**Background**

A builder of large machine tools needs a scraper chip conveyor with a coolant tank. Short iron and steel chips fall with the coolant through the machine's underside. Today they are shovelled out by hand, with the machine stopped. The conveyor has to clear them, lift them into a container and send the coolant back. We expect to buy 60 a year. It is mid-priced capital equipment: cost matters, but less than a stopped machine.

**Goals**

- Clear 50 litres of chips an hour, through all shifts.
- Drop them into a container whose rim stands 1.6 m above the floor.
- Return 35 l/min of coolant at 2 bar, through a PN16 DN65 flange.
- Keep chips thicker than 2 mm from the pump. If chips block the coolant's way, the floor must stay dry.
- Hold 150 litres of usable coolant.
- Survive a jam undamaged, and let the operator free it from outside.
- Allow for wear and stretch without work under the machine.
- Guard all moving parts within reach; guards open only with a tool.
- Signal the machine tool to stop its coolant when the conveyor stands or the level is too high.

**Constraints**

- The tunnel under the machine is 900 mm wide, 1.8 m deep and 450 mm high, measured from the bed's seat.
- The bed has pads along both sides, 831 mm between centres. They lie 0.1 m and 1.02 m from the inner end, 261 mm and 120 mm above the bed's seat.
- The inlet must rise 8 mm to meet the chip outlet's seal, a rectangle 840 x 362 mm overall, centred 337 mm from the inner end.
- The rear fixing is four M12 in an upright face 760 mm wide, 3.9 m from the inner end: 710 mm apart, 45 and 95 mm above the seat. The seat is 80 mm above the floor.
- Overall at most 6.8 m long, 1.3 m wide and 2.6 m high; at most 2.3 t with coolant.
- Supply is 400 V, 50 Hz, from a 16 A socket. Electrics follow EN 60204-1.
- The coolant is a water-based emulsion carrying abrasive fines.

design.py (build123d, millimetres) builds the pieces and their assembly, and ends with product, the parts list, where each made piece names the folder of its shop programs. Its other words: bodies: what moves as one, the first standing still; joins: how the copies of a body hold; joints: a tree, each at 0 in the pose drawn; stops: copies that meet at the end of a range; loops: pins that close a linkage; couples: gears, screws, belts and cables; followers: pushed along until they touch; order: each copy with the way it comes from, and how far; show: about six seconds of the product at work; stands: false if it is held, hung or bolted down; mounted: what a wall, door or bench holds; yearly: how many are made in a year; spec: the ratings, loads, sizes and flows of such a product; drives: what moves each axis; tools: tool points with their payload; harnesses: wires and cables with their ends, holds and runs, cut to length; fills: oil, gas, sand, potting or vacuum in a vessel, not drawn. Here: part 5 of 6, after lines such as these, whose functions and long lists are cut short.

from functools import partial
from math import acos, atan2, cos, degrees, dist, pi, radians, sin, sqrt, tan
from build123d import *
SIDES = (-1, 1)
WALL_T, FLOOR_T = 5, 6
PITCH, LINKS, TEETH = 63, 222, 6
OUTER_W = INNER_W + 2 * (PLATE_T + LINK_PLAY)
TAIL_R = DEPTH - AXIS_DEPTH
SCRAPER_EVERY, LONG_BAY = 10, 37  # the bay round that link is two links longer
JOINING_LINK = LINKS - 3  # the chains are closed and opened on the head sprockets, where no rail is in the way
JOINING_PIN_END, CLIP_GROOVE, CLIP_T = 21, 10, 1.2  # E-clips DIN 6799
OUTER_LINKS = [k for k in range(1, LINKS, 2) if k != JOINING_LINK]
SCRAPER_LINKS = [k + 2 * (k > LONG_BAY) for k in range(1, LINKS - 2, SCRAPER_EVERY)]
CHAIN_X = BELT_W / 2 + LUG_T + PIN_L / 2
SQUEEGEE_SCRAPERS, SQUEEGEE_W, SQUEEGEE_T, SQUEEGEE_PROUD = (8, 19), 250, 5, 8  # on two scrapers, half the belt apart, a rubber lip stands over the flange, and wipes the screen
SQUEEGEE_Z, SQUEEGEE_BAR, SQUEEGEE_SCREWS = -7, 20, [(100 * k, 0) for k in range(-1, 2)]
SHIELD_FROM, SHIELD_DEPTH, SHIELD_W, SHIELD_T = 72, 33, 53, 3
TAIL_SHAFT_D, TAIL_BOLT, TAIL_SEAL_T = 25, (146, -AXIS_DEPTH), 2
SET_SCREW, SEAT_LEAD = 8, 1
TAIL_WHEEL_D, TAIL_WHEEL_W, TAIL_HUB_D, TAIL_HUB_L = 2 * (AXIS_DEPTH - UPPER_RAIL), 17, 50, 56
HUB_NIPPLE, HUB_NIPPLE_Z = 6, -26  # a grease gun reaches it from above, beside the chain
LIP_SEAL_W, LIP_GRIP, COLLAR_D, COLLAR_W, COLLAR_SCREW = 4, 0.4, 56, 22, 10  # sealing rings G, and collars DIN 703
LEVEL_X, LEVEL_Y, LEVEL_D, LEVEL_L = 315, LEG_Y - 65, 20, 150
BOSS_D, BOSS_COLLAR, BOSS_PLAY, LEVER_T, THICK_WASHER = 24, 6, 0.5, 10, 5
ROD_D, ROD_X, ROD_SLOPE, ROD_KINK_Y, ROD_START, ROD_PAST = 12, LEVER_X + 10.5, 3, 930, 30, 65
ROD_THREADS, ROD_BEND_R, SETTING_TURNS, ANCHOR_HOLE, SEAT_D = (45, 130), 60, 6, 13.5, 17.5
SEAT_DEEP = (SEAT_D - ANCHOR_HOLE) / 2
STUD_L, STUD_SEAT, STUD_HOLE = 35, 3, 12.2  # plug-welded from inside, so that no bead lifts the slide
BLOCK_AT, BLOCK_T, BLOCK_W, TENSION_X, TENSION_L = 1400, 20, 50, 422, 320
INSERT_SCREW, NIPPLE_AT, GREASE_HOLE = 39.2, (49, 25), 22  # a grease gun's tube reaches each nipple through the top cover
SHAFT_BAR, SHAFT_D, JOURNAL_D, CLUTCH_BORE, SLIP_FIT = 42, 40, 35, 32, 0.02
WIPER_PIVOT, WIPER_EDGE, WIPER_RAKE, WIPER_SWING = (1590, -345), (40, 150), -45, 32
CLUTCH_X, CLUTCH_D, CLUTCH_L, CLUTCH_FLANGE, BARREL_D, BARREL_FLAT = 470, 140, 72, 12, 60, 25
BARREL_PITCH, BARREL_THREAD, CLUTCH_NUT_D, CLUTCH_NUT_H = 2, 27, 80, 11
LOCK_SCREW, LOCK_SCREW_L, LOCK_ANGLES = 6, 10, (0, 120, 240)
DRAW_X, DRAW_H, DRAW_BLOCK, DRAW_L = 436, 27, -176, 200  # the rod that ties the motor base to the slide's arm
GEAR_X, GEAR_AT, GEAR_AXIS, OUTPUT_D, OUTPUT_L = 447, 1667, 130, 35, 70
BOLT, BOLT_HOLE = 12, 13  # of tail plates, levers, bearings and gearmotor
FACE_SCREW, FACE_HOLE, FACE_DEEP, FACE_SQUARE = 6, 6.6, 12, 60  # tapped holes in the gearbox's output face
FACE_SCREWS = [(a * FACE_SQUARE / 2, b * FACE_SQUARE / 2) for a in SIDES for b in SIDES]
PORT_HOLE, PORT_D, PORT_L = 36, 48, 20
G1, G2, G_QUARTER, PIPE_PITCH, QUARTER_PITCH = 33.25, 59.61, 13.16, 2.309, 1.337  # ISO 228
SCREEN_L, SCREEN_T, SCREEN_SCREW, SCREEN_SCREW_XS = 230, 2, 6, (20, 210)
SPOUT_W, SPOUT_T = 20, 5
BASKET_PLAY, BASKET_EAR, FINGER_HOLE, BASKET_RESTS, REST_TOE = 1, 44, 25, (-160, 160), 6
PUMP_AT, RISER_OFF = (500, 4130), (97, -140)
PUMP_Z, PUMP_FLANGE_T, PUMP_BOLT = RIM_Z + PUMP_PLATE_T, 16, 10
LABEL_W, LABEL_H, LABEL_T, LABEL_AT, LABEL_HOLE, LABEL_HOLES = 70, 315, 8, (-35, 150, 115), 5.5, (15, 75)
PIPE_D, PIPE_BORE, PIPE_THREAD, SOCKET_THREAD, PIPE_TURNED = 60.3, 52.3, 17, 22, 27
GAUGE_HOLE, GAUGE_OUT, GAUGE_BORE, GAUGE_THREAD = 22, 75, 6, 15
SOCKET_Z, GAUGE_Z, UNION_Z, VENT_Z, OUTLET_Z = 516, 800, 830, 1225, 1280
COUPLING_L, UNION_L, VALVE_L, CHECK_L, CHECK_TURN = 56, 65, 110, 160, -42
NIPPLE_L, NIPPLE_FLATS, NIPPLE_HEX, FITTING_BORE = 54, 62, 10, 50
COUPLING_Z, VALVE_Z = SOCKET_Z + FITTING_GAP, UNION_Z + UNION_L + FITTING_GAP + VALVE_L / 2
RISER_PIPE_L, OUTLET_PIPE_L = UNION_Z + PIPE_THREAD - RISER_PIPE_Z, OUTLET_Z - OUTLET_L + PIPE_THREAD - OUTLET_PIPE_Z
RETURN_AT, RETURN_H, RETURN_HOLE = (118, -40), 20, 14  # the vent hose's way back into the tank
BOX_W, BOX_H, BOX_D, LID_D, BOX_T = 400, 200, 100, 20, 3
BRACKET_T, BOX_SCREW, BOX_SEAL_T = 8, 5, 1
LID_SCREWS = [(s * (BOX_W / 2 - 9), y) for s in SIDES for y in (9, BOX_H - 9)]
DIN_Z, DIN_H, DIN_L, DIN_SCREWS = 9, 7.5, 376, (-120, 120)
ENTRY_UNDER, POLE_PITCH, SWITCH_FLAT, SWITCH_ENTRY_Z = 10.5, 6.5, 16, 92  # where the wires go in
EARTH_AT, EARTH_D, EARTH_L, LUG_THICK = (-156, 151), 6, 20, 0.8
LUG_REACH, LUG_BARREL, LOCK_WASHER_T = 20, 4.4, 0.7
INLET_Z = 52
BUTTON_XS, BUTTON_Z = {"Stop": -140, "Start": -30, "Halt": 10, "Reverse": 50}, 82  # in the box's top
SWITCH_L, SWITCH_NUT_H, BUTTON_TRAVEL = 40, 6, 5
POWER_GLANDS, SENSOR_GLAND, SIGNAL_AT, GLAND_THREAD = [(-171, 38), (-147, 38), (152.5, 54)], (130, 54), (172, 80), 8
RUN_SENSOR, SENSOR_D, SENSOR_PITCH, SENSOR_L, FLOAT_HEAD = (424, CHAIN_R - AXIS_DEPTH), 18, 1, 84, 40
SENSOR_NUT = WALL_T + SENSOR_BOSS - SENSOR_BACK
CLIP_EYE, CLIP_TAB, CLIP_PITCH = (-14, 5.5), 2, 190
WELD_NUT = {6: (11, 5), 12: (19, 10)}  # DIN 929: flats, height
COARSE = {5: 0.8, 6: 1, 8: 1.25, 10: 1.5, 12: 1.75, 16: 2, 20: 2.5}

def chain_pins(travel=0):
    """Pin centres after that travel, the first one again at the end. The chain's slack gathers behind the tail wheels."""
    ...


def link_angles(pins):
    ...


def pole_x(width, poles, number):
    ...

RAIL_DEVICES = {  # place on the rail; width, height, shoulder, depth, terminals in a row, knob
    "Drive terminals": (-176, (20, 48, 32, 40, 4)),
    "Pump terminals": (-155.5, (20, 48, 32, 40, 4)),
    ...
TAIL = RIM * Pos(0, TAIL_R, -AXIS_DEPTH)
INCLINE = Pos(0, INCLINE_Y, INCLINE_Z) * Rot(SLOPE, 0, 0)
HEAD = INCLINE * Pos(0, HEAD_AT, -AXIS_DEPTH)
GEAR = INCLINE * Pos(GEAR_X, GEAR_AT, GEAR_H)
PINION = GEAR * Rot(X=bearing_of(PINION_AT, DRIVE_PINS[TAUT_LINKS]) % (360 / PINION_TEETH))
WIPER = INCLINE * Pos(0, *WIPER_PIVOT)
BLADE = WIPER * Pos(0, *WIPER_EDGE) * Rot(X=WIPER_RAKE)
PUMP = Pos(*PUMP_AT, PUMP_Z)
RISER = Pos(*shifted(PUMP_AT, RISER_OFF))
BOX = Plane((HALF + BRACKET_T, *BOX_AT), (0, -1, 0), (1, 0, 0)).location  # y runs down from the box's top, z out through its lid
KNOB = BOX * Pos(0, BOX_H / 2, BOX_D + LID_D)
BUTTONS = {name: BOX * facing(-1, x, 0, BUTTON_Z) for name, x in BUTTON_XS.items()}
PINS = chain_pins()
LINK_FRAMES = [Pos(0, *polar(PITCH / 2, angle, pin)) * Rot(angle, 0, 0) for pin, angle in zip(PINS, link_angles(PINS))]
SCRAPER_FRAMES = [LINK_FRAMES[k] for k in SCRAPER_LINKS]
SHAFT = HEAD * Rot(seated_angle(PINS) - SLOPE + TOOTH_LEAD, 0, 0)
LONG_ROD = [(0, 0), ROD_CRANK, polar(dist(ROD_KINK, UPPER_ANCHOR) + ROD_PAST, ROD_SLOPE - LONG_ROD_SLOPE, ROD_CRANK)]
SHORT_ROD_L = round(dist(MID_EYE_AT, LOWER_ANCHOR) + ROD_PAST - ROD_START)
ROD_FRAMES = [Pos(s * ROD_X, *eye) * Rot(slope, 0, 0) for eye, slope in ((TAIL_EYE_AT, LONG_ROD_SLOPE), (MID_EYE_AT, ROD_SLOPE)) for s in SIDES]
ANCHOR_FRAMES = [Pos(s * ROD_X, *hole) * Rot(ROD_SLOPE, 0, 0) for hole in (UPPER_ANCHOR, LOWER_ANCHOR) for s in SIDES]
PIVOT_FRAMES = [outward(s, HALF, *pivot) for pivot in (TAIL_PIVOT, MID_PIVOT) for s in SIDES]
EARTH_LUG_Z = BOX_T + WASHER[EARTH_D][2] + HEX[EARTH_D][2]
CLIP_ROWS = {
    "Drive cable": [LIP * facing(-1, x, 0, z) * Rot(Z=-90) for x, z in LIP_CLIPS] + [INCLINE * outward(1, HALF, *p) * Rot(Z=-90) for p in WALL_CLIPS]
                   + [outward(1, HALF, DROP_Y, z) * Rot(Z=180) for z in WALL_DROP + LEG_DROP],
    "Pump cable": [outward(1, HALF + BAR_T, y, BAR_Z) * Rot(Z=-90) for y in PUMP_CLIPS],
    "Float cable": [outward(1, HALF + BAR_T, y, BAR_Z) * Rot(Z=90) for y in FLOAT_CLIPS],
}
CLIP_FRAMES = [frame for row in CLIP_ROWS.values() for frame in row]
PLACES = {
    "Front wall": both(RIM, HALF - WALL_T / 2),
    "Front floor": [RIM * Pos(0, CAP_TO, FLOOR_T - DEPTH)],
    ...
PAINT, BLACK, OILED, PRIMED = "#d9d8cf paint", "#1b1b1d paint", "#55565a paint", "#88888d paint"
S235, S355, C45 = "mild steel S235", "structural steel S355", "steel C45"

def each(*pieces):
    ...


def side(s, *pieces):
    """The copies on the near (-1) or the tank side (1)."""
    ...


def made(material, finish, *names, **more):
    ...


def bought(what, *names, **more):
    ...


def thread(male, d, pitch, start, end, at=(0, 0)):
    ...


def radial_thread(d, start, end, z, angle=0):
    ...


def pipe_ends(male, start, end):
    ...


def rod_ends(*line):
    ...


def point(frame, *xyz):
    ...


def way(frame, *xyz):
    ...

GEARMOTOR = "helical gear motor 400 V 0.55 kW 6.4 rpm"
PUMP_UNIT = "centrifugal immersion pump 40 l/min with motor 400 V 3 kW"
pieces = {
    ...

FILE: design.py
    **made(S235, PAINT, "Tank shell", inside=OILED),
    **made(S235, PAINT, "Tank socket", threads=[thread(False, G1, PIPE_PITCH, PORT_L, 0)]),
    **made(S235, PAINT, "Gauge socket", threads=[thread(False, G_QUARTER, QUARTER_PITCH, GAUGE_OUT, GAUGE_OUT - GAUGE_THREAD)]),
    **made(S235, PAINT, "Riser pipe", threads=pipe_ends(True, 0, RISER_PIPE_L)),
    **made(S235, PAINT, "Outlet pipe", threads=pipe_ends(True, 0, OUTLET_PIPE_L)[:1]),
    **made(S235, OILED, "Coolant duct", "Duct cap", "Spill spout", "Basket rest"),
    **made(S235, PRIMED, "Squeegee holder", "Squeegee clamp"),
    **made(S235, "blackened steel", "Joint spacer"),
    **made(S235, "zinc steel", "Guard post", "Wiper rod"),
    **made(S355, PAINT, "Front guide rail", "Bend floor", "Incline floor", "Pivot boss", "Link boss", "Lifting link", "Tail lever", "Middle lever", "Roller pin", "Belt guide"),
    **made("alloy steel 42CrMo4", PAINT, "Long rod", threads=rod_ends(*LONG_ROD)),
    **made(S355, PAINT, "Short rod", threads=rod_ends((0, 0), (SHORT_ROD_L, 0))),
    **made(S355, OILED, "Front floor", "Middle floor", "Front floor rail", "Middle rail", "Bend floor rail", "Bend hold rail", "Bend upper rail",
           "Bend top rail", "Incline floor rail", "Incline guide rail", "Tail plate"),
    **made("wear steel 450 HB", PRIMED, "Scraper"),
    **made(S355, PRIMED, "Scraper lug"),
    **made(C45, "blackened steel", "Tail wheel", "Head shaft", "Head sprocket", "Drive pinion", "Drive wheel", "Pressure plate", "Base sleeve"),
    **made(C45, "blackened steel", "Clutch hub", threads=[thread(True, BARREL_D, BARREL_PITCH, CLUTCH_L, CLUTCH_L - BARREL_THREAD)]),
    **made("hardened shaft steel", "blackened steel", "Tail shaft"),
    **made("stainless steel 304", "stainless steel", "Frame baffle", "Screen", "Screen rib", "Spill basket", "Basket end"),
    **made("rubber NBR", "black rubber", "Joint gasket", "Wiper blade", "Squeegee"),
    **made(S235, PAINT, "Guard disc"),
    **bought("hollow-pin conveyor chain MC28 pitch 63, with its joining link", "Outer link", "Inner link", "Joining link", "Joining plate",
             material="steel", finish="blackened steel"),
    **bought("DIN6799 10", "Joining clip"),
    **bought("roller chain 12B-1", "Drive chain", material="steel", finish="blackened steel", grams=1450),
    **bought(GEARMOTOR, "Gearmotor", finish=BLACK, grams=37000,
             threads=[{"male": False, "d": FACE_SCREW, "pitch": COARSE[FACE_SCREW], "from": [0, *p], "to": [-FACE_DEEP, *p]} for p in FACE_SCREWS]),
    **bought(GEARMOTOR, "Gearmotor shaft", finish="steel", grams=950),
    **bought(PUMP_UNIT, "Pump", finish=BLACK, grams=50000,
             threads=[thread(False, G2, PIPE_PITCH, SOCKET_Z - PUMP_Z, SOCKET_Z - PUMP_Z - SOCKET_THREAD, RISER_OFF), thread(False, G_QUARTER, QUARTER_PITCH, PUMP_FLANGE_T, 0, RETURN_AT)]
             + [{"male": False, "d": BOX_SCREW, "pitch": COARSE[BOX_SCREW], "from": [*LABEL_AT[:2], LABEL_AT[2] + z], "to": [LABEL_AT[0], LABEL_AT[1] - 10, LABEL_AT[2] + z]} for z in LABEL_HOLES]),
    **bought(PUMP_UNIT, "Pump rotor", finish="stainless steel", grams=1800),
    **bought("flange bearing UCF207", "Bearing housing", finish="#2f4a6b paint", grams=1140, threads=[radial_thread(6, NIPPLE_AT[0], NIPPLE_AT[0] - 8, NIPPLE_AT[1])]),
    **bought("flange bearing UCF207", "Bearing insert", finish="steel", grams=290, threads=[radial_thread(SET_SCREW, 24, JOURNAL_D / 2, INSERT_SCREW)]),
    **bought("sealed ball bearing 6304-2RS", "Roller", material="steel", finish="steel", grams=145),
    **bought("rod end bearing M12", "Rod end", finish="zinc steel", grams=90, threads=[{"male": False, "d": 12, "pitch": 1.75, "from": [0, 50, 0], "to": [0, 26, 0]}]),
    **bought("rod end bearing M12", "Rod end ball", finish="steel", grams=25),
    **bought("friction lining 140 x 60 x 4", "Clutch lining", finish="#5a4632 plastic", grams=95),
    **bought("sintered bronze bush 60 x 68 x 10", "Wheel bush", material="sintered bronze", finish="bronze"),
    **bought("sintered bronze bush 16 x 22 x 20", "Wiper bush", material="sintered bronze", finish="bronze"),
    **bought("bronze bush ISO 4379 C 25 x 32 x 20, with grease groove", "Tail bush", material="phosphor bronze", finish="bronze"),
    **bought("lip seal G 25 x 32 x 4", "Lip seal", material="rubber NBR", finish="black rubber"),
    **bought("grease nipple DIN 3405 A M6", "Hub nipple", finish="zinc steel", threads=[thread(True, HUB_NIPPLE, COARSE[HUB_NIPPLE], 0, -6)]),
    **bought("shaft collar DIN 703 25", "Shaft collar", material="steel", finish="zinc steel", threads=[radial_thread(COLLAR_SCREW, COLLAR_D / 2, TAIL_SHAFT_D / 2, 0)]),
    **bought("grease nipple DIN 71412 A M6", "Grease nipple", finish="zinc steel", threads=[thread(True, 6, 1, 0, -5)]),
    **bought("set screw M6x10 with brass tip", "Clutch set screw", finish="blackened steel", threads=[thread(True, LOCK_SCREW, COARSE[LOCK_SCREW], 0, -LOCK_SCREW_L)]),
    **bought("disc spring 125 x 61 x 5, 9 high when free, 14 kN as fitted", "Disc spring", material="spring steel", finish="blackened steel"),
    **bought("precision lock nut M60x2, radially locked", "Clutch nut", finish="steel",
             threads=[thread(False, BARREL_D, BARREL_PITCH, 0, CLUTCH_NUT_H), *[radial_thread(LOCK_SCREW, CLUTCH_NUT_D / 2, BARREL_D / 2, CLUTCH_NUT_H / 2, angle) for angle in LOCK_ANGLES]]),
    **bought("parallel key DIN 6885 A 12x8x36", "Sprocket key", finish="steel"),
    **bought("parallel key DIN 6885 A 10x8x56", "Drive key", finish="steel"),
    **bought("hexagon nipple R2", "Pipe nipple", material=S235, finish=PAINT, threads=pipe_ends(True, 0, NIPPLE_L)),
    **bought("pipe coupling Rp2", "Pipe coupling", finish=PAINT, grams=550, threads=pipe_ends(False, 0, COUPLING_L)),
    **bought("union Rp2", "Union", finish=PAINT, grams=1100, threads=pipe_ends(False, 0, UNION_L)),
    **bought("ball valve Rp2", "Ball valve", finish=PAINT, grams=1500, threads=pipe_ends(False, -VALVE_L / 2, VALVE_L / 2)),
    **bought("ball valve Rp2", "Valve lever", finish=PAINT, grams=700),
    **bought("check valve Rp2", "Check valve", finish=PAINT, grams=2900, threads=pipe_ends(False, 0, CHECK_L)),
    **bought("pressure gauge 50, 6 bar, G1/4", "Pressure gauge", finish="white paint", grams=130, threads=[thread(True, G_QUARTER, QUARTER_PITCH, 0, -12)]),

    **bought("angle vent valve G1/4, with a push-in outlet", "Vent valve", finish="nickel", grams=220, threads=[thread(True, G_QUARTER, QUARTER_PITCH, 0, -12)]),
    **bought("push-in fitting G1/4", "Hose fitting", finish="nickel", grams=25, threads=[thread(True, G_QUARTER, QUARTER_PITCH, 0, -10)]),
    **bought("screw plug G1 with seal", "Tank plug", finish=PAINT, threads=[thread(True, G1, PIPE_PITCH, 0, -16)]),
    **bought("level sight glass 127, with its seals", "Sight glass", finish="white plastic", grams=150),
    **bought("banjo bolt M10x30 of the sight glass", "Sight glass bolt", finish="zinc steel", threads=[thread(True, 10, COARSE[10], -12, -30)]),
    **bought("float switch 24 V, G1, three levels", "Float switch", finish="black plastic", grams=250, threads=[thread(True, G1, PIPE_PITCH, 0, -14)]),
    **bought("inductive sensor M18 24 V, flush, range 8 mm", "Run sensor", finish="nickel", grams=90, threads=[thread(True, SENSOR_D, SENSOR_PITCH, SENSOR_NUT, 0)]),
    **bought("enclosure base 400 x 200 x 100, IP65", "Switch box", material="PC", finish="#c9cbc8 plastic",
             threads=[thread(False, 4, 0.7, BOX_D, BOX_D - 14, p) for p in LID_SCREWS] + [thread(False, 4, 0.7, DIN_Z, DIN_Z - 8, (x, BOX_H / 2)) for x in DIN_SCREWS]
             + [{"male": False, "d": d, "pitch": 1.5, "from": [x, outer, z], "to": [x, inner, z]}
                for d, outer, inner, places in ((16, BOX_H, BOX_H - BOX_T, [*POWER_GLANDS, SIGNAL_AT]), (12, 0, BOX_T, [SENSOR_GLAND])) for x, z in places]),
    **bought("enclosure lid 400 x 200 x 20, IP65", "Box lid", material="PC", finish="#c9cbc8 plastic"),
    **bought("DIN rail 35 x 7.5", "DIN rail", finish="zinc steel"),
    **bought("terminal strip 4 x 2.5 mm2, its PE terminal earthed on the rail", "Drive terminals", "Pump terminals", finish="grey plastic", grams=35),
    **bought("raised terminal strip 5 x 1.5 mm2", "Float terminals", finish="grey plastic", grams=12),
    **bought("PE terminal 2.5 mm2, earthed on the rail", "Earth terminal", finish="#7fb52c plastic", grams=10),
    **bought("weld stud M6x20", "Earth stud", material=S235, finish="copper", threads=[thread(True, EARTH_D, COARSE[EARTH_D], 0, 2 - EARTH_L)]),
    **bought("bonded seal M5", "Box screw seal", finish="zinc steel"),
    **bought("bonded seal M6", "Earth stud seal", finish="zinc steel"),
    **bought("ISO4032 M6", "Earth nut"),
    **bought("toothed lock washer DIN 6797 A M6", "Earth lock washer", material="spring steel", finish="zinc steel"),
    **bought("crimp ring terminal M6, 1.5 mm2", "Earth lug", material="copper", finish="nickel"),
    **bought("motor circuit breaker 400 V 1.6 A", "Drive breaker", finish="grey plastic", grams=280),
    **bought("motor circuit breaker 400 V 6.3 A", "Pump breaker", finish="grey plastic", grams=290),
    **bought("reversing contactor pair 400 V 6 A, coils 24 V, linked and interlocked, three make contacts for forward", "Drive contactor", finish="dark grey plastic", grams=420),
    **bought("relay 24 V, one make contact", "Control relay", finish="grey plastic", grams=60),
    **bought("contactor 400 V 9 A, coil 24 V", "Pump contactor", finish="dark grey plastic", grams=180),
    **bought("power supply 230 V to 24 V 15 W, fused", "Control supply", finish="grey plastic", grams=80),
    **bought("pulse monitor relay 24 V, with start-up override and sensor supply", "Run monitor", finish="grey plastic", grams=80),
    **bought("main switch 400 V 20 A, four poles", "Main switch", finish="#c9cbc8 plastic", grams=130),
    **bought("main switch 400 V 20 A, four poles", "Switch knob", finish="black plastic", grams=25),
    **bought("emergency stop switch 22", "Stop switch", finish="yellow plastic", grams=30, threads=[thread(True, 22, 1, 0, -14)]),
    **bought("emergency stop switch 22", "Stop button", finish="red plastic", grams=15),
    **bought("shrouded push-button switch 22, with spring return", "Start switch", "Reverse switch", finish="black plastic", grams=25, threads=[thread(True, 22, 1, 0, -14)]),
    **bought("shrouded push-button switch 22, with spring return", "Start button", finish="green plastic", grams=5),
    **bought("shrouded push-button switch 22, with spring return", "Reverse button", finish="white plastic", grams=5),
    **bought("push-button switch 22, break contact, with spring return", "Halt switch", finish="black plastic", grams=25, threads=[thread(True, 22, 1, 0, -14)]),
    **bought("push-button switch 22, break contact, with spring return", "Halt button", finish="black plastic", grams=5),
    **bought("panel socket M12, four poles, with leads", "Signal socket", finish="nickel", grams=20, threads=[thread(True, 16, 1.5, 0, -GLAND_THREAD)]),
    **bought("ring nut M22x1", "Switch nut", finish="black plastic", threads=[thread(False, 22, 1, 0, SWITCH_NUT_H)]),
    **bought("appliance inlet IEC 60309 400 V 16 A, with phase inverter", "Power plug", finish="#b3262a plastic", grams=160),
    **bought("GLAND M16", "Power gland"),
    **bought("GLAND M12", "Sensor gland"),
    **bought("blanking plug for a 32 hole", "Service plug", material="HDPE", finish="white plastic"),
    **bought("cable clip DIN 3016 8 x 12", "Cable clip", finish="zinc steel"),
    **bought("bonded seal M12", "Tail bolt seal", finish="zinc steel"),
    **bought(f"weld stud M{BOLT}x{STUD_L}", "Slide stud", material=S235, finish="steel", threads=[thread(True, 12, 1.75, 0, -26)]),
    **bought("washer DIN 6340 13 x 35 x 5", "Anchor washer", "Pivot washer", finish="zinc steel"),
    **bought("washer 13 x 26 x 5", "Roller washer", "Base washer", finish="zinc steel"),
    **bought("washer 13.5 x 44 x 8", "Shaft end washer", finish="zinc steel"),
    **bought(f"ROD M16x{TENSION_L}", "Tension rod"),
    **bought(f"ROD M{BOLT}x{DRAW_L}", "Draw rod"),
    **bought(f"ISO4017 M{LEVEL_D}x{LEVEL_L}", "Levelling screw", finish="blackened steel"),
    **bought("ISO4026 M8x8", "Insert set screw"),
    **bought("ISO4026 M8x16", "Tail set screw"),
    **bought("ISO4026 M10x16", "Collar set screw"),
    **bought("ISO4026 M8x12", "Sprocket set screw", "Pinion set screw"),
    **bought("slotted spring pin ISO 8752 10x24", "Joint dowel", material="spring steel", finish="blackened steel"),
    **bought("ISO4017 M5x8", "Clip screw"),
    **bought("ISO4017 M5x10", "Box screw"),
    **bought("ISO4017 M5x16", "Label screw"),
    **bought("ISO10642 M6x12", "Deck screw", finish="blackened steel"),
    **bought("ISO4017 M6x10", "Top cover screw", "Guard top screw"),
    **bought("ISO4017 M6x12", "Belt cover screw"),
    **bought("ISO4017 M6x14", "Squeegee screw", finish="blackened steel"),
    **bought("ISO4017 M6x20", "Blade screw"),
    **bought("ISO7380 M6x10 A2", "Screen screw", finish="stainless steel"),
    **bought("ISO7380 M6x12", "Guard disc screw"),
    **bought("ISO4017 M8x12", "Back cover screw"),
    **bought("ISO4017 M8x16", "Side cover screw", "Guard screw"),
    **bought("ISO4017 M8x20", "Wiper bolt"),
    **bought("ISO4017 M8x55", "Scraper bolt", finish="blackened steel"),
    **bought("ISO4017 M10x30 A2", "Pump bolt", finish="stainless steel"),
    **bought("ISO4017 M10x45", "Joint bolt"),
    **bought("ISO4017 M12x20", "Tail bolt", "Pivot bolt"),
    **bought("ISO4017 M12x25", "Shaft end bolt"),
    **bought("ISO4017 M12x30", "Eye bolt", "Gearmotor bolt", "Bearing bolt"),
    **bought("ISO4017 M12x35", "Base bolt"),
    **bought("ISO7045 M4x8", "Rail screw"),
    **bought("ISO7045 M4x16", "Panel screw"),
    **bought("ISO7045 M4x30", "Lid screw"),
    **bought("ISO4032 M4", "Panel nut"),
    **bought("ISO7040 M8", "Scraper nut", finish="blackened steel"),
    **bought("ISO4032 M10", "Sight glass nut"),
    **bought("ISO7040 M10", "Joint nut"),
    **bought("ISO4035 M12", "Roller nut"),
    **bought("ISO4032 M12", "Rod lock nut", "Jam nut", "Draw lock nut", "Draw nut"),
    **bought("ISO7040 M12", "Slide nut"),
    **bought("weld nut DIN 929 M12", "Base nut", material=S235, finish="steel", threads=[thread(False, BOLT, COARSE[BOLT], 0, WELD_NUT[BOLT][1])]),
    **bought("seating nut DIN 6330 B M12", "Setting nut", finish="zinc steel", threads=[thread(False, ROD_D, 1.75, -SEAT_DEEP, 18 - SEAT_DEEP)]),
    **bought("ISO4032 M16", "Tension lock nut", "Tension nut"),
    **bought("ISO4032 M20", "Levelling nut"),
    **bought("ISO7089 M10", "Joint washer", "Pump washer"),
    **bought("ISO7089 M12", "Eye washer", "Slide washer", "Bearing washer"),
}


def join(how, first, second):
    """Joins copies in turn; the shorter list starts over. A piece's name stands for all its copies."""
    a, b = (each(x) if isinstance(x, str) else x for x in (first, second))
    return [[a[k % len(a)], b[k % len(b)], how] for k in range(max(len(a), len(b)))]


def welds(base, *others):
    return [seam for other in others for seam in join("weld", other, base)]


MIDDLE_WALLS, INCLINE_WALLS = each("Middle wall", "Tank side wall"), each("Incline wall", "Drive side wall")
LEVERS, RODS = each("Tail lever", "Middle lever"), each("Long rod", "Short rod")
SLIDE_LUGS = each("Slide lug", "Slide arm")

# MAG seams: continuous where they hold coolant in; stitched, 40 in every 200, on rails, webs, ledges, shields and baffles.
# The stainless screen and basket are TIG-welded, slide studs and roller pins plug-welded, the earth stud is stud-welded
joins = [
    *welds("Front wall", "Front floor", "Tail cap", "Front guide rail", "Front shield", "Lifting boss", "Rod anchor", "Pivot boss",
           ["Joint flange-1"], ["Frame cross channel-1"], ["Frame cross channel-2"]),
    *welds("Front floor", "Tail cap", "Front floor rail", ["Joint flange-1", "Cross channel-1"]),
    *welds("Frame side channel", "Frame baffle", ["Frame cross channel-1"], ["Frame cross channel-2"]),
    *welds(MIDDLE_WALLS, "Middle floor", each("Middle rail")[2:], "Middle shield", "Bend wall", each("Link boss")[:2], ["Joint flange-2"]),
    *welds("Middle floor", each("Middle rail")[:2], "Bend floor", "Foot plate", ["Joint flange-2", "Cross channel-2", "Cross channel-3"]),
    *welds("Bend wall", "Bend floor", "Bend hold rail", "Bend upper rail", "Bend top rail", "Bend shield", INCLINE_WALLS),
    *welds("Bend floor", "Bend floor rail", "Incline floor"),
    *welds("Bend web", "Bend hold rail", "Bend upper rail"),
    *welds("Bend deck", "Bend web"),
    *welds(INCLINE_WALLS, "Incline floor", "Incline guide rail", "Incline shield", "Head plate", "Leg", "Back filler", "Cover post", "Slide stud",
           "Tension block", each("Link boss")[2:]),
    *welds("Head plate", "Base nut"),
    *welds("Hood lip", "Head plate", INCLINE_WALLS),
    *welds("Chute apron", "Incline floor", INCLINE_WALLS),
    *welds("Incline floor", "Incline floor rail"),
    *welds("Incline web", "Incline guide rail", "Deck ledge"),
    *welds("Foot cheek", "Foot plate", MIDDLE_WALLS),
    *welds("Leg", "Leg sole"),
    *welds("Tank side wall", "Tank shell", "Tank front", "Tank back", "Tank bar", "Weir bar", "Coolant duct", "Spill spout", "Basket rest"),
    *welds("Tank shell", "Tank front", "Tank back", "Tank bar", "Weir bar", "Weir", "Pump plate", "Coolant duct"),
    *welds("Tank back", "Pump plate"),
    *welds("Tank socket", each("Tank front", "Tank back", "Middle floor")),
    *welds("Drive side wall", "Sensor boss"),
    *welds("Incline wall", "Belt guide"),
    *welds("Box bracket", "Drive side wall", "Leg", "Earth stud"),
    *welds("Cable bar", "Tank side wall", ["Bend wall-2"], "Leg"),
    *welds("Top cover", "Sprocket guard"),
    *welds("Coolant duct", "Duct cap"),
    *welds("Screen", "Screen rib"),
    *welds("Spill basket", "Basket end"),
    *welds(each("Riser pipe", "Outlet pipe"), "Gauge socket"),
    *welds("Outlet pipe", "Outlet flange"),
    *welds("Bearing slide", SLIDE_LUGS),
    *welds("Motor base", "Draw block"),
    *welds("Guard back", "Guard tab"),
    *welds("Front wall", each("Cover tab")[:6]),
    *welds(MIDDLE_WALLS, each("Cover tab")[6:18]),
    *welds(INCLINE_WALLS, each("Cover tab")[18:]),
    *welds("Incline shield", "Hood sill"),
    *welds("Wiper arm", "Wiper tube", "Wiper weight", "Blade holder"),
    *welds("Guard face", "Guard front band", "Guard rear band"),
    *welds("Scraper", side(-1, "Scraper lug"), side(1, "Scraper lug")),
    *welds([each("Scraper")[i] for i in SQUEEGEE_SCRAPERS], "Squeegee holder"),
    *welds(LEVERS, "Roller pin"),
    *[fit for flange in each("Joint flange") for fit in join("press", "Joint dowel", [flange])],
    *join("press", each("Tail bush", "Lip seal"), "Tail wheel"),
    *join("press", "Wheel bush", "Drive wheel"),
    *join("press", "Wiper bush", "Wiper tube"),
    *join("glue", "Joint gasket", ["Joint flange-1"]),  # contact adhesive keeps the strip in place while the sections are drawn together
    *join("rests", "Spill basket", "Basket rest"),
    *join("snap", "Joining clip", "Joining link"),
    *join("snap", "Service plug", "Drive side cover"),
    *join("snap", each(*RAIL_DEVICES), "DIN rail"),
]

X, Y, Z = [1, 0, 0], [0, 1, 0], [0, 0, 1]
UPHILL, OUTWARD, BOX_FRONT = way(INCLINE, *Y), way(INCLINE, *Z), way(BOX, *Z)


def back(direction):
    return [-v for v in direction]


def hinge(name, at, on="frame", axis=X, **more):
    return {"name": name, "type": "hinge", "on": on, "moves": name, "at": at, "axis": axis, **more}


def push_button(name, **more):
    body, frame = f"{name.lower()} button", BUTTONS[name]
    return {"name": body, "type": "slide", "on": "frame", "moves": body, "at": point(frame), "axis": way(frame, 0, 0, -1), "range": [0, BUTTON_TRAVEL], **more}


TAIL_WHEELS = dict(zip(SIDES, ("near tail wheel", "far tail wheel")))
bodies = {
    "frame": [],
    "head shaft": each("Head shaft", "Head sprocket", "Sprocket key", "Sprocket set screw", "Bearing insert", "Insert set screw", "Drive wheel", "Clutch hub", "Clutch lining",
                       "Wheel bush", "Pressure plate", "Disc spring", "Clutch nut", "Clutch set screw", "Shaft end washer", "Shaft end bolt") + ["Drive key-2"],
    **{name: side(s, "Tail wheel", "Tail bush", "Lip seal", "Hub nipple") for s, name in TAIL_WHEELS.items()},
    **{f"lifting link {k}": [link] for k, link in enumerate(each("Lifting link"), 1)},
    "gearmotor shaft": each("Gearmotor shaft", "Drive pinion", "Pinion set screw") + ["Drive key-1"],
    "pump rotor": each("Pump rotor"),
    "wiper": each("Wiper tube", "Wiper bush", "Wiper arm", "Wiper weight", "Blade holder", "Wiper blade", "Blade clamp", "Blade screw"),
    "valve": each("Valve lever"),
    "main switch": each("Switch knob"),
    **{f"{name.lower()} button": each(f"{name} button") for name in BUTTONS},
}
joints = [
    hinge("head shaft", point(HEAD)),
    *[hinge(name, point(TAIL, s * CHAIN_X, 0, 0)) for s, name in TAIL_WHEELS.items()],  # they idle: the chains carry them round
    *[hinge(f"lifting link {k}", point(frame), slack=True) for k, frame in enumerate(PLACES["Lifting link"], 1)],
    hinge("gearmotor shaft", point(GEAR)),
    hinge("pump rotor", point(PUMP), axis=Z),
    hinge("wiper", point(WIPER), axis=back(X), range=[0, WIPER_SWING]),
    hinge("valve", point(RISER, 0, 0, VALVE_Z), range=[0, 90], holds_by=["Ball valve-1", "Valve lever-1"]),
    hinge("main switch", point(KNOB), axis=back(BOX_FRONT), range=[0, 90], holds_by=["Main switch-1", "Switch knob-1"]),
    *[push_button(name) for name in ("Start", "Halt", "Reverse")],
    push_button("Stop", holds_by=["Stop switch-1", "Stop button-1"]),
]
loops = []

# Each roller lever is set by the two nuts that lock its rod to the anchor: one is run back as the other is run up.
NUT_TURN = 360 * SETTING_TURNS
for k, (arm, rod, anchor) in enumerate(zip(LEVERS, RODS, ANCHOR_FRAMES), 1):
    bodies[f"roller lever {k}"] = [arm] + [f"{p}-{k}" for p in ("Roller pin", "Roller", "Roller washer", "Roller nut", "Eye washer", "Rod end ball", "Eye bolt")]
    bodies[f"setting rod {k}"] = [rod, f"Rod end-{k}", f"Rod lock nut-{k}"]
    bodies[f"setting nuts {k}"] = [f"Setting nut-{k}", f"Jam nut-{k}", f"Anchor washer-{k}"]
    joints += [hinge(f"roller lever {k}", point(PIVOT_FRAMES[k - 1], 0, 0, BOSS_COLLAR + LEVER_T / 2)),
               hinge(f"setting rod {k}", point(ROD_FRAMES[k - 1]), on=f"roller lever {k}"),
               hinge(f"setting nuts {k}", point(anchor), f"setting rod {k}", way(anchor, 0, -1, 0), type="screw", pitch=1.75, range=[-NUT_TURN, NUT_TURN])]
    loops.append({"type": "ball", "between": ["frame", f"setting nuts {k}"], "at": point(anchor)})


BAY, TRAVEL_PER_DEGREE = SCRAPER_EVERY * PITCH, TEETH * PITCH / 360
SHOW_TRAVELS = [BAY / 2 * k / 40 for k in range(1, 41)]


def chain_folds(travel):
    """How far each link has turned against the one before it."""
    turns = [b - a for a, b in zip(link_angles(PINS), link_angles(chain_pins(travel)))]
    return [round((turns[k] - turns[k - 1] + 180) % 360 - 180, 5) for k in range(LINKS)]


def link_copies(k, strand):
    if k == JOINING_LINK:
        return side(SIDES[strand], "Joining link", "Joining plate", "Joining clip")
    return [f"Outer link-{2 * OUTER_LINKS.index(k) + strand + 1}" if k % 2 else f"Inner link-{k + strand + 1}"]


def scraper_copies(i):
    sets = [(i, "Scraper", 1), (i, "Scraper lug", 2), (i, "Scraper bolt", 4), (i, "Scraper nut", 4)]
    if i in SQUEEGEE_SCRAPERS:
        sets += [(SQUEEGEE_SCRAPERS.index(i), *layer) for layer in SQUEEGEE_PACK.items()]
    return [copy for k, piece, n in sets for copy in each(piece)[n * k:n * (k + 1)]]


SQUEEGEE_PACK = {"Squeegee holder": 1, "Squeegee": 1, "Squeegee clamp": 1, "Squeegee screw": len(SQUEEGEE_SCREWS)}
FOLDS = {travel: chain_folds(travel) for travel in SHOW_TRAVELS}
KNUCKLES = [k for k in range(1, LINKS) if any(folds[k] for folds in FOLDS.values())]
BELT_HINGES, before = {}, None
for first, end in zip([0, *KNUCKLES], [*KNUCKLES, LINKS]):
    scrapers = [i for i, k in enumerate(SCRAPER_LINKS) if first <= k < end]
    names = 2 * [f"belt from link {first}"] if scrapers else [f"near link {first}", f"far link {first}"]
    for i, name in enumerate(names):
        bodies.setdefault(name, []).extend(copy for k in range(first, end) for copy in link_copies(k, i))
        pin = [SIDES[i] * CHAIN_X, *PINS[first]]
        if name in BELT_HINGES:
            loops.append({"between": [before[i], name], "at": pin, "axis": X})
        elif before:
            BELT_HINGES[name] = first
            joints.append(hinge(name, pin, on=before[i], range=[-75, 75], limp=True))
    bodies[names[0]] += [copy for i in scrapers for copy in scraper_copies(i)]
    if not before:
        joints.append({"name": "belt", "type": "slide", "on": "frame", "moves": names[0], "at": point(LINK_FRAMES[SCRAPER_EVERY]), "axis": back(UPHILL), "range": [0, BAY]})
    before = names
loops += [{"between": [name, "belt from link 0"], "at": [s * CHAIN_X, *PINS[0]], "axis": X} for s, name in zip(SIDES, before)]


def put(what, direction=Z, travel=100, **more):
    return [{"put": each(what) if isinstance(what, str) else what, "from": direction, "travel": travel, **more}]


def led(what, *moves):
    return [{"put": each(what) if isinstance(what, str) else what, "path": list(moves)}]


def from_outside(*lists, travel=100, way_in=1):
    """Near and far copies, each from its own side."""
    return [step for what in lists for s in SIDES for step in put((each(what) if isinstance(what, str) else what)[s > 0::2], [s * way_in, 0, 0], travel)]


def from_inside(*lists):
    return from_outside(*lists, way_in=-1)


def in_turn(direction, *lists, travel=100):
    return [step for what in lists for step in put(what, direction, travel)]


def group(name, steps, direction=Z, travel=100, **more):
    return [{"group": name, "steps": steps}, *put([f"@{name}"], direction, travel, **more)]


def along_axes(piece, travel=100):
    """Each copy along its own axis."""
    return [step for copy, frame in zip(each(piece), PLACES[piece]) for step in put([copy], way(frame, *Z), travel)]


def tail_end(k, s):
    """A wheel takes its bushes and seals on the bench, and goes onto the shaft between a collar and a plate."""
    wheel = put([f"Tail wheel-{k}"])
    for n, out in ((k, -s), (k + 2, s)):
        wheel += in_turn([out, 0, 0], [f"Tail bush-{n}"], [f"Lip seal-{n}"])
    return [{"group": TAIL_WHEELS[s], "steps": wheel}, *[{"put": [what], "along": "Tail shaft-1"} for what in (f"Shaft collar-{k}", f"@{TAIL_WHEELS[s]}", f"Tail plate-{k}")]]


def setting_rod(k, s):
    eye, anchor = ROD_FRAMES[k - 1], ANCHOR_FRAMES[k - 1]
    steps = [*in_turn(way(anchor, *Y), [RODS[k - 1]], [f"Jam nut-{k}"], [f"Anchor washer-{k}"]),
             *in_turn(way(eye, 0, -1, 0), [f"Rod lock nut-{k}"], [f"Rod end-{k}", f"Rod end ball-{k}"])]
    return [{"group": f"rod {k}", "steps": steps}, *led([f"@rod {k}"], way(anchor, 0, -80, 0), [s * 100, 0, 0]), *led([f"Eye washer-{k}"], [0, -35, 0], [s * 100, 0, 0])]


front_trough = [
    *put("Front floor"), *put("Tail cap", back(Y)), *from_outside("Front wall"),
    *from_inside("Front floor rail", each("Front guide rail")[:2], each("Front guide rail")[2:], "Front shield"),
    *in_turn(back(Z), ["Joint flange-1"], ["Cross channel-1"], travel=300),
    *in_turn(Z, "Frame cross channel", "Frame side channel", "Frame baffle"),
    *from_outside("Lifting boss", "Rod anchor", "Pivot boss"), *from_inside(each("Cover tab")[:6]),
]
rear_casing = [
    *put("Middle floor"), *in_turn(back(Z), "Bend floor"), *put("Incline floor", UPHILL), *from_outside(MIDDLE_WALLS, "Bend wall", INCLINE_WALLS, "Slide stud"),
    *from_inside(each("Middle rail")[:2], "Bend floor rail", "Incline floor rail", each("Middle rail")[2:], "Bend hold rail", "Bend upper rail",
                 "Incline guide rail", "Bend web", "Incline web", "Deck ledge"),
    *put("Bend deck", OUTWARD, 300), *group("duct", in_turn(back(X), "Coolant duct", "Duct cap"), X, 450),
    *put("Belt guide", X), *from_inside("Bend top rail", "Middle shield", "Bend shield", "Incline shield", each("Cover tab")[6:]),
    *put("Hood sill", back(OUTWARD), 60),
    *from_outside("Cover post", "Back filler", "Tension block", "Link boss"),
    *group("head plate", in_turn(back(OUTWARD), "Head plate", "Base nut")), *put("Hood lip", OUTWARD), *put("Chute apron", back(Z)),
    *in_turn(back(Z), ["Joint flange-2"], each("Cross channel")[1:], "Foot plate", "Foot cheek", "Leg", "Leg sole", travel=300),
    *in_turn(X, "Sensor boss", "Box bracket", "Cable bar", "Spill spout", "Basket rest", "Tank shell"), *put("Earth stud", BOX_FRONT), *put("Weir", Y, 500), *in_turn(X, "Tank front", "Tank back", travel=300),
    *in_turn(Z, "Tank bar", "Weir bar", "Pump plate"), *along_axes("Tank socket"),
]
TAIL_DROP = (FLOOR_T + TAIL_WHEEL_D / 2 + SHIELD_FROM - TAIL_SHAFT_D / 2) / 2  # there the wheels clear the tail cap, and the shaft the shields
tail_shaft = [  # with collars, wheels and plates threaded on to its middle, its ends drop in behind the shields; they are then slid out to the walls
    *led("Tail shaft", [0, TAIL_DROP - TAIL_R, 0], [0, 0, 300]),
    *[step for k, s in enumerate(SIDES, 1) for step in tail_end(k, s)],
    *from_outside("Tail bolt seal", "Tail bolt"), *along_axes("Tail set screw", 150), *in_turn(Z, "Collar set screw", "Hub nipple", travel=150),
]
head_shaft = [*put("Head shaft"), *put("Sprocket key", way(SHAFT, *Y)), *from_outside("Head sprocket", travel=220), *put("Sprocket set screw", way(SHAFT, *Y))]
# The chains come riveted, and the scrapers are bolted to them on the bench. The open belt is drawn in along its rails from the head, and closed there
# by its joining links; the service holes are for changing a single scraper. The belt is listed link by link
belt = [
    *put("Scraper"), *from_outside("Scraper lug", "Outer link"), {"put": each("Inner link"), "in_place": "threaded"}, *from_outside("Scraper bolt"),
    *[step for k, f in enumerate(SCRAPER_FRAMES) for s in SIDES for step in led(side(s, "Scraper nut")[2 * k:2 * k + 2], [-s * 30, 0, 0], way(f, 0, 0, -80))],
    *[step for layer in SQUEEGEE_PACK for step in along_axes(layer, 30)],
]
screen = [*put("Screen"), *along_axes("Screen rib")]
basket = [*put("Spill basket"), *put(["Basket end-1"], back(Y)), *put(["Basket end-2"], Y)]
wiper = [
    *put("Wiper tube"), *from_outside("Wiper arm", "Wiper weight", travel=150), *in_turn(way(BLADE, *Z), "Blade holder", "Wiper blade", "Blade clamp", "Blade screw"),
    *from_outside("Wiper bush"), *put("Wiper rod", X, 800),
]
panel = [  # the switch box is fitted out and wired on the bench
    *in_turn(BOX_FRONT, "Switch box", "DIN rail", "Rail screw", travel=130),
    *in_turn(way(BOX, *X), "Power plug", each("Panel screw")[:4]), *led(each("Panel nut")[:4], way(BOX, -25, 0, 0), way(BOX, 0, 0, 120)),
    *in_turn(back(Z), "Power gland", "Signal socket", travel=50), *put("Sensor gland", travel=50), *in_turn(BOX_FRONT, *reversed(RAIL_DEVICES)),
    *in_turn(Z, *[each(f"{name} switch", f"{name} button") for name in BUTTONS], travel=50), *led("Switch nut", way(BOX, 0, 40, 0), way(BOX, 0, 0, 60)),
]

# Set screws, and the screws and plain nuts of shafts, bearings, gearmotor, pump, wiper, squeegees, screen, levers and lifting links, are set with threadlocker; pipe threads with sealant.
order = [
    *rear_casing,
    *group("front trough", front_trough + in_turn(Y, "Joint spacer", "Joint gasket"), back(Y)),
    *in_turn(back(Y), "Joint dowel", "Joint bolt", travel=50), *in_turn(Y, "Joint washer", "Joint nut", travel=30),
    *tail_shaft, *put("Levelling screw", back(Z), LEVEL_L), *led("Levelling nut", [0, 0, 140], [0, -200, 0]),
    *group("screen", screen, back(X), SCREEN_L + 20), *along_axes("Screen screw"),
    *led("Upper deck", way(INCLINE, 0, -200, 60), way(INCLINE, 0, 0, 100)), *in_turn(OUTWARD, "Incline deck", "Lower deck", "Deck screw", travel=115),
    *group("head shaft", head_shaft, UPHILL, 300),
    *[step for k, s in enumerate(SIDES, 1) for step in group(f"slide {k}", in_turn([s, 0, 0], [f"Bearing slide-{k}"], [SLIDE_LUGS[k - 1]]), [s, 0, 0], 200)],
    *from_outside("Slide washer", "Slide nut", each("Bearing housing", "Bearing insert"), "Bearing washer", "Bearing bolt", travel=160), *put("Insert set screw", UPHILL, 30),
    *put("Grease nipple", UPHILL, 20),
    *from_outside("Tension lock nut", each("Tension nut")[:2]), *in_turn(back(UPHILL), "Tension rod", each("Tension nut")[2:], travel=TENSION_L),
    {"group": "belt", "steps": belt}, {"put": ["@belt"], "in_place": "threaded"}, *from_inside("Joining link"),
    *[step for k, s in enumerate(SIDES, 1) for step in led([f"Joining plate-{k}"], [s * (JOINING_PIN_END + 1 - OUTER_W / 2), 0, 0], way(LINK_FRAMES[JOINING_LINK], 0, 0, -150))],
    *put("Joining clip", way(LINK_FRAMES[JOINING_LINK], 0, 0, -1), 30),
    *group("wiper", wiper, Y, 250), *from_outside("Wiper bolt"),
    *from_outside(each("Side cover", "Drive side cover")), *put(each("Side cover screw")[:-1], back(X)), *put(each("Side cover screw")[-1:], X),
    *put("Service plug", X), *group("motor base", in_turn(OUTWARD, "Motor base", "Draw block"), OUTWARD),
    *in_turn(OUTWARD, "Base sleeve", "Base washer", "Base bolt"), *in_turn(OUTWARD, each("Gearmotor", "Gearmotor shaft"), "Gearmotor bolt", travel=40),
    *in_turn(X, "Draw lock nut", ["Draw nut-1"]), *in_turn(back(UPHILL), "Draw rod", ["Draw nut-2"], travel=DRAW_L),
    *in_turn(X, "Guard disc", "Guard disc screw", travel=OUTPUT_L + 10),
    *group("guard back", in_turn(X, "Guard back", "Guard tab"), X), *put("Guard post", X), *put(["Drive key-1"], way(PINION, *Y), 20), *put(["Drive key-2"], way(SHAFT, *Y), 20),
    *in_turn(X, "Drive pinion", "Clutch hub", ["Clutch lining-1"]), *group("drive wheel", in_turn(back(X), "Drive wheel", "Wheel bush"), X),
    *in_turn(X, ["Clutch lining-2"], "Pressure plate", "Disc spring", "Clutch nut", "Shaft end washer", "Shaft end bolt"),
    *along_axes("Clutch set screw", 20), *put("Pinion set screw", way(PINION, *Y), 30), {"put": each("Drive chain"), "in_place": "wound"},
    *group("chain guard", in_turn(back(X), "Guard face", "Guard front band", "Guard rear band", travel=150), X, 200), *put("Guard screw", X), *along_axes("Guard top screw"),
    *group("top cover", put("Top cover") + put("Sprocket guard", back(UPHILL), 300), UPHILL, 300), *put("Top cover screw"), *put("Back cover screw", Y),
    *[step for k, (arm, s) in enumerate(zip(LEVERS, 2 * SIDES), 1) for step in group(f"lever {k}", in_turn([s, 0, 0], [arm], [f"Roller pin-{k}"]), [s, 0, 0])],
    *from_outside("Lifting link", "Pivot washer", "Pivot bolt", "Roller", "Roller washer", "Roller nut"),
    *[step for k, s in enumerate(2 * SIDES, 1) for step in setting_rod(k, s)],
    *from_outside("Eye bolt"), *put("Setting nut", way(ANCHOR_FRAMES[0], *Y)),
    *along_axes("Tank plug"), {"group": "basket", "steps": basket}, *led(["@basket"], [0, 0, REST_TOE + 2], [SPOUT_W + 5, 0, 0], [0, 0, 250]),
    *in_turn(X, "Sight glass", "Sight glass bolt", "Run sensor"), *led("Sight glass nut", [-80, 0, 0], [0, 0, 250]),
    *in_turn(Z, "Float switch", each("Pump", "Pump rotor"), travel=320), *in_turn(Z, "Pump washer", "Pump bolt", "Hose fitting", ["Pipe nipple-1"], "Pipe coupling"),
    *in_turn(Y, "Label plate", "Label screw"), *group("riser", put("Riser pipe") + put(["Gauge socket-1"], back(Y))), *put("Pressure gauge", back(Y)),
    *in_turn(Z, "Union", ["Pipe nipple-2"], each("Ball valve", "Valve lever"), ["Pipe nipple-3"], "Check valve"),
    *group("outlet", put("Outlet pipe") + put(["Gauge socket-2"], Y) + put("Outlet flange")), *put("Vent valve", Y, 40),
    *along_axes("Cable clip"), *group("panel", panel, BOX_FRONT, 130),
    *in_turn(BOX_FRONT, "Box screw seal", "Box screw", "Earth stud seal", ["Earth nut-1"], "Earth lug", "Earth lock washer", ["Earth nut-2"], travel=130),
    *along_axes("Clip screw"),
    *group("lid", in_turn(BOX_FRONT, "Box lid", each("Main switch", "Switch knob"), each("Panel screw")[4:]) + put(each("Panel nut")[4:], back(BOX_FRONT)), BOX_FRONT),
    *put("Lid screw", BOX_FRONT),
    # The upper cover slides up under the drive cable
    *put("Bend cover"), *put("Trough cover"), *led(["Incline cover-2"], way(INCLINE, 0, -150, 5), way(INCLINE, 0, 0, 100)), *put(["Incline cover-1"], OUTWARD),
    *along_axes("Belt cover screw", 30),
]

# Supply: 400 V, 50 Hz, three phases, N and PE, 7.7 A, from the machine tool, whose emergency stop cuts it, through the 16 A plug to the main switch.
# Gearmotor, 0.55 kW, 1.6 A: drive breaker, drive contactor, drive terminals, Drive cable.
# Pump, 3 kW, 6 A: pump breaker, pump contactor, pump terminals, Pump cable.
# Control: 24 V, 0.6 A, from the control supply, which lies behind the drive breaker. The emergency stop passes READY, Halt passes HELD, and Start makes ENABLE,
# which the forward contactor then holds: after a stop, a jam or a power cut, the belt doesn't restart by itself.
# Run monitor: ENABLE powers it, so every start resets it and closes its contact from ENABLE to RUNNING, the forward coil.
# When no scraper's bolts pass the run sensor for 45 s, the contact opens and the belt stops.
# Reverse: the belt runs back, to free a jam or to inch it, only while the button is held and the forward contactor is off.
# Pump: the first start latches the control relay, which keeps ON up until the emergency stop or the main switch cuts it; a jam doesn't stop the pump.
# The lowest float passes ON to WET, the middle one WET to LEVEL, the pump's coil, and the pump contactor bridges the middle one: 200 l lie between start and stop.
# Signal socket: a potential-free loop through the forward contactor and the top float. It opens, and the machine tool stops its coolant, when the belt stands or the level is too high.
# Earth: from the plug to the earth terminal, from there to the stud on the casing, and along the rail to the motor cables' PE terminals.
# Each contact or coil lies between a unit's upper and lower terminal of one number.
#   Drive contactor: 1 to 3 mains, 4 to 6 make contacts, 7 forward coil, 10 reverse coil. Pump contactor: 1 to 3 mains, 4 make contact, 5 coil.
#   Control supply: 0 V at upper 1 and 2, +24 V at upper 3 and 4. Control relay: 1 coil, 4 contact. Run monitor: 1 contact; its supply at lower 3 and 4, the sensor at upper 2 to 4.

FERRULE, DRESS_R = 5, 8
UPPER, LOWER = SIDES
PHASES, CONTROL_WIRE, SIGNAL_WIRE = ("brown", "black", "grey"), ("0.75 mm2 dark blue", 0.4), ("0.5 mm2 orange", 0.1)


def terminal(device, row, number, second=False):
    """A wire's end in the switch box: piece, place and way out. The second wire of a twin ferrule lies under the first."""
    x, (width, height, shoulder, _, poles, *_) = RAIL_DEVICES[device]
    z = DIN_Z + DIN_H + shoulder - ENTRY_UNDER - 3 * second
    return device, Vector(x + pole_x(width, poles, number), (BOX_H + row * height) / 2, z), Vector(0, row)


def pole(piece, x, z, out, net):
    """A terminal of the plug or of the main switch."""
    return piece, Vector(x, BOX_H / 2 + POLE_PITCH * (1.5 - ("N", "L1", "L2", "L3", "PE").index(net)), z), Vector(out, 0)


def inlet_pole(net):
    return pole("Power plug", BOX_W / 2 - BOX_T, INLET_Z + 6, -1, net)


def switch_pole(out, net):
    return pole("Main switch", out * SWITCH_FLAT, SWITCH_ENTRY_Z, out, net)


def wire_end(piece, at, out):
    end = {"on": f"{piece}-1", "at": point(BOX, *at), "out": way(BOX, *out)}
    if piece == "Earth stud":
        return end | {"by": f"ring M{EARTH_D}", "drawn": "Earth lug-1", "row": BOX_FRONT, "after": "Earth nut-1"}
    return end | {"by": "lead" if piece == "Signal socket" else "ferrule", "row": way(BOX, abs(out.Y), abs(out.X), 0)}


def wire(net, size, amps, start, end, *moves):
    """A single wire, bent by hand. Each move names the coordinates that change up to the next corner."""
    first, last = (at + out * FERRULE * (piece not in ("Earth stud", "Signal socket")) for piece, at, out in (start, end))
    corners = [first]
    for move in moves:
        corners.append(Vector(*(move.get(axis, v) for axis, v in zip("xyz", corners[-1]))))
    legs = [b - a for a, b in zip(corners, [*corners[1:], last])]
    turns = [radians(a.get_angle(b)) for a, b in zip(legs, legs[1:])]
    length = sum(leg.length for leg in legs) - DRESS_R * sum(2 * tan(turn / 2) - turn for turn in turns)
    return {"name": f"{net} from {start[0]} to {end[0]}", "after": each("Switch nut")[-1], "ends": {"a": wire_end(*start), "b": wire_end(*end)},
            "runs": [{"via": ["a", round(length + 1), *(point(BOX, *corner) for corner in corners[1:]), "b"], "dressed": True}],
            "wires": [[net, "a.1", "b.1", size, amps]]}


def bridge(net, size, amps, start, end, lane, z=None):
    """A wire that runs out to a lane beside the rail's units, along it and in again."""
    return wire(net, size, amps, start, end, {"y": lane}, {"x": end[1].X, "z": z or end[1].Z})


def incomer(net, colour, amps):
    """It arches over the units, with slack for folding the lid down."""
    row = inlet_pole(net)[1].Y
    return wire(f"{net} in", f"1.5 mm2 {colour}", amps, inlet_pole(net), switch_pole(1, net),
                {"x": 184}, {"z": 108}, {"x": 115, "y": row - 72}, {"x": 40, "y": row, "z": SWITCH_ENTRY_Z})


def phase_wires(k):
    """Phase k from the plug to both terminal strips. The bridges nest, so that none crosses another."""
    net, size, nest, motor = f"L{k}", f"1.5 mm2 {PHASES[k - 1]}", 3 - k, "UVW"[k - 1]
    fed = terminal("Pump breaker", UPPER, k)
    wires = [incomer(net, PHASES[k - 1], 7.7),
             wire(net, size, 7.7, switch_pole(-1, net), fed, {"x": fed[1].X}, {"y": 32, "z": 111}, {"z": fed[1].Z}),
             bridge(net, size, 1.7, terminal("Pump breaker", UPPER, k, True), terminal("Drive breaker", UPPER, k), 25, 38 + 9 * k)]
    for unit, number, amps, lane in (("Pump", 2, 6, nest), ("Drive", 1, 1.6, nest + 3)):
        wires += [bridge(f"{number}{net}", size, amps, terminal(f"{unit} breaker", LOWER, k), terminal(f"{unit} contactor", LOWER, nest + 1), 158 + 3.5 * lane),
                  bridge(f"{motor}{number}", size, amps, terminal(f"{unit} contactor", UPPER, nest + 1), terminal(f"{unit} terminals", UPPER, k), 50 - 3.5 * lane)]
    return wires


def control(net, start, end, *moves, kind=CONTROL_WIRE):
    """A 24 V wire; its last corner lies before the terminal at which it ends."""
    return wire(net, *kind, start, end, *moves, {"x": end[1].X, "z": end[1].Z})


def underpass(net, start, end, down, level, up, **kind):
    """A 24 V wire that goes down in one lane, runs under the others at its own level, and comes up in another lane."""
    return control(net, start, end, {"y": down}, {"z": level}, {"x": end[1].X, "y": up}, **kind)


def button_pole(which, s, second=False):
    return f"{which} switch", Vector(BUTTON_XS[which] + 4 * s, SWITCH_L, BUTTON_Z - 3 * second), Vector(0, 1)


def signal_pole(s):
    return "Signal socket", Vector(SIGNAL_AT[0] + 3 * s, BOX_H - GLAND_THREAD, SIGNAL_AT[1]), Vector(0, -1)


drive, pump, supply, relay, monitor, floats = (partial(terminal, device) for device in
                                               ("Drive contactor", "Pump contactor", "Control supply", "Control relay", "Run monitor", "Float terminals"))
NEUTRAL, EARTH = supply(LOWER, 4), terminal("Earth terminal", UPPER, 1)
box_wires = [  # H07V-K and H05V-K in the colours of EN 60204
    *phase_wires(1), *phase_wires(2), *phase_wires(3),
    incomer("N", "light blue", 0.1),
    wire("N", "1.5 mm2 light blue", 0.1, switch_pole(-1, "N"), NEUTRAL, {"x": -30}, {"y": 137, "z": 100}, {"x": NEUTRAL[1].X, "z": 112}, {"y": 172}, {"z": NEUTRAL[1].Z}),
    bridge("1L1", "1.5 mm2 brown", 0.1, drive(LOWER, 3, True), supply(LOWER, 1), 184),
    wire("PE", "1.5 mm2 green-yellow", 0, inlet_pole("PE"), EARTH, {"x": EARTH[1].X}, {"y": 41}, {"z": EARTH[1].Z}),
    wire("PE", "1.5 mm2 green-yellow", 0, terminal("Earth terminal", LOWER, 1), ("Earth stud", Vector(*EARTH_AT, EARTH_LUG_Z) + (LUG_REACH, 0, LUG_BARREL / 2), Vector(1, 0)),
         {"y": 159}, {"z": EARTH_LUG_Z + LUG_BARREL / 2}, {"x": -106, "y": EARTH_AT[1]}),
    control("+24V", supply(UPPER, 4), button_pole("Stop", -1), {"y": 38}, {"z": 90}, {"y": 68}, {"x": -125}),
    control("READY", button_pole("Stop", 1), button_pole("Halt", 1, True), {"y": 60}, {"x": -60, "y": 66, "z": 75}),
    control("READY", button_pole("Halt", 1), button_pole("Reverse", -1), {"y": 58}),
    control("READY", button_pole("Reverse", -1, True), drive(LOWER, 5), {"y": 146}),
    control("READY", drive(LOWER, 5, True), relay(LOWER, 4), {"y": 170}, {"x": 110, "z": 36}),
    control("HELD", button_pole("Halt", -1), button_pole("Start", 1), {"y": 58}),
    control("HELD", button_pole("Halt", -1, True), drive(UPPER, 4), {"y": 56}),
    control("ENABLE", button_pole("Start", -1), drive(LOWER, 4), {"y": 146}, {"x": 20, "z": 66}),
    control("ENABLE", drive(LOWER, 4, True), monitor(LOWER, 1, True), {"y": 177}, {"x": 116, "z": 33}),
    control("ENABLE", monitor(LOWER, 1), monitor(LOWER, 4), {"y": 169}),
    underpass("RUNNING", monitor(UPPER, 1), drive(UPPER, 7), 38, 26, 54),
    control("BACK", button_pole("Reverse", 1), drive(UPPER, 10), {"y": 56}),
    control("ON", drive(UPPER, 5), relay(UPPER, 1, True), {"y": 24}, {"x": 98, "z": 33}),
    control("ON", relay(UPPER, 1), relay(UPPER, 4), {"y": 38}),
    underpass("ON", relay(UPPER, 4, True), floats(UPPER, 1), 28, 33, 28),
    underpass("LEVEL", floats(UPPER, 2), pump(UPPER, 5, True), 28, 14, 54),
    control("LEVEL", pump(UPPER, 5), pump(LOWER, 4), {"y": 54}, {"x": -24, "z": 69}, {"y": 144}),
    underpass("WET", floats(UPPER, 3), pump(UPPER, 4), 28, 9, 54),
    control("0V", supply(UPPER, 1), drive(LOWER, 10), {"y": 40}, {"x": 77, "z": 74}, {"y": 146}),
    control("0V", drive(LOWER, 10, True), drive(LOWER, 7), {"y": 146}),
    underpass("0V", drive(LOWER, 7, True), pump(LOWER, 5), 144, 24, 144),
    control("0V", supply(UPPER, 2), relay(LOWER, 1), {"y": 32}, {"z": 82}, {"y": 160}),
    underpass("0V", relay(LOWER, 1, True), monitor(LOWER, 3), 160, 28, 160),
    control("SIGNAL IN", drive(LOWER, 6), signal_pole(-1), {"y": 153}, {"z": 68}, kind=SIGNAL_WIRE),
    underpass("SIGNAL", drive(UPPER, 6), floats(UPPER, 4), 54, 20, 38, kind=SIGNAL_WIRE),
    control("SIGNAL OUT", floats(UPPER, 5), signal_pole(1), {"y": 38}, kind=SIGNAL_WIRE),
]

def clips_of(cable):
    first = CLIP_FRAMES.index(CLIP_ROWS[cable][0]) + 1
    return {f"clip {k}": {"by": f"Cable clip-{k}", "at": point(f, CLIP_EYE[0], 0, CLIP_EYE[1]), "along": way(f, *Y)} for k, f in enumerate(CLIP_ROWS[cable], first)}


def clipped(cable, first=0, end=None):
    """A straight run from clip to clip."""
    clips = list(clips_of(cable).items())[first:end]
    return [clips[0][0], *(stop for (_, a), (name, b) in zip(clips, clips[1:]) for stop in (round(dist(a["at"], b["at"]) + 0.5, 1), name))]
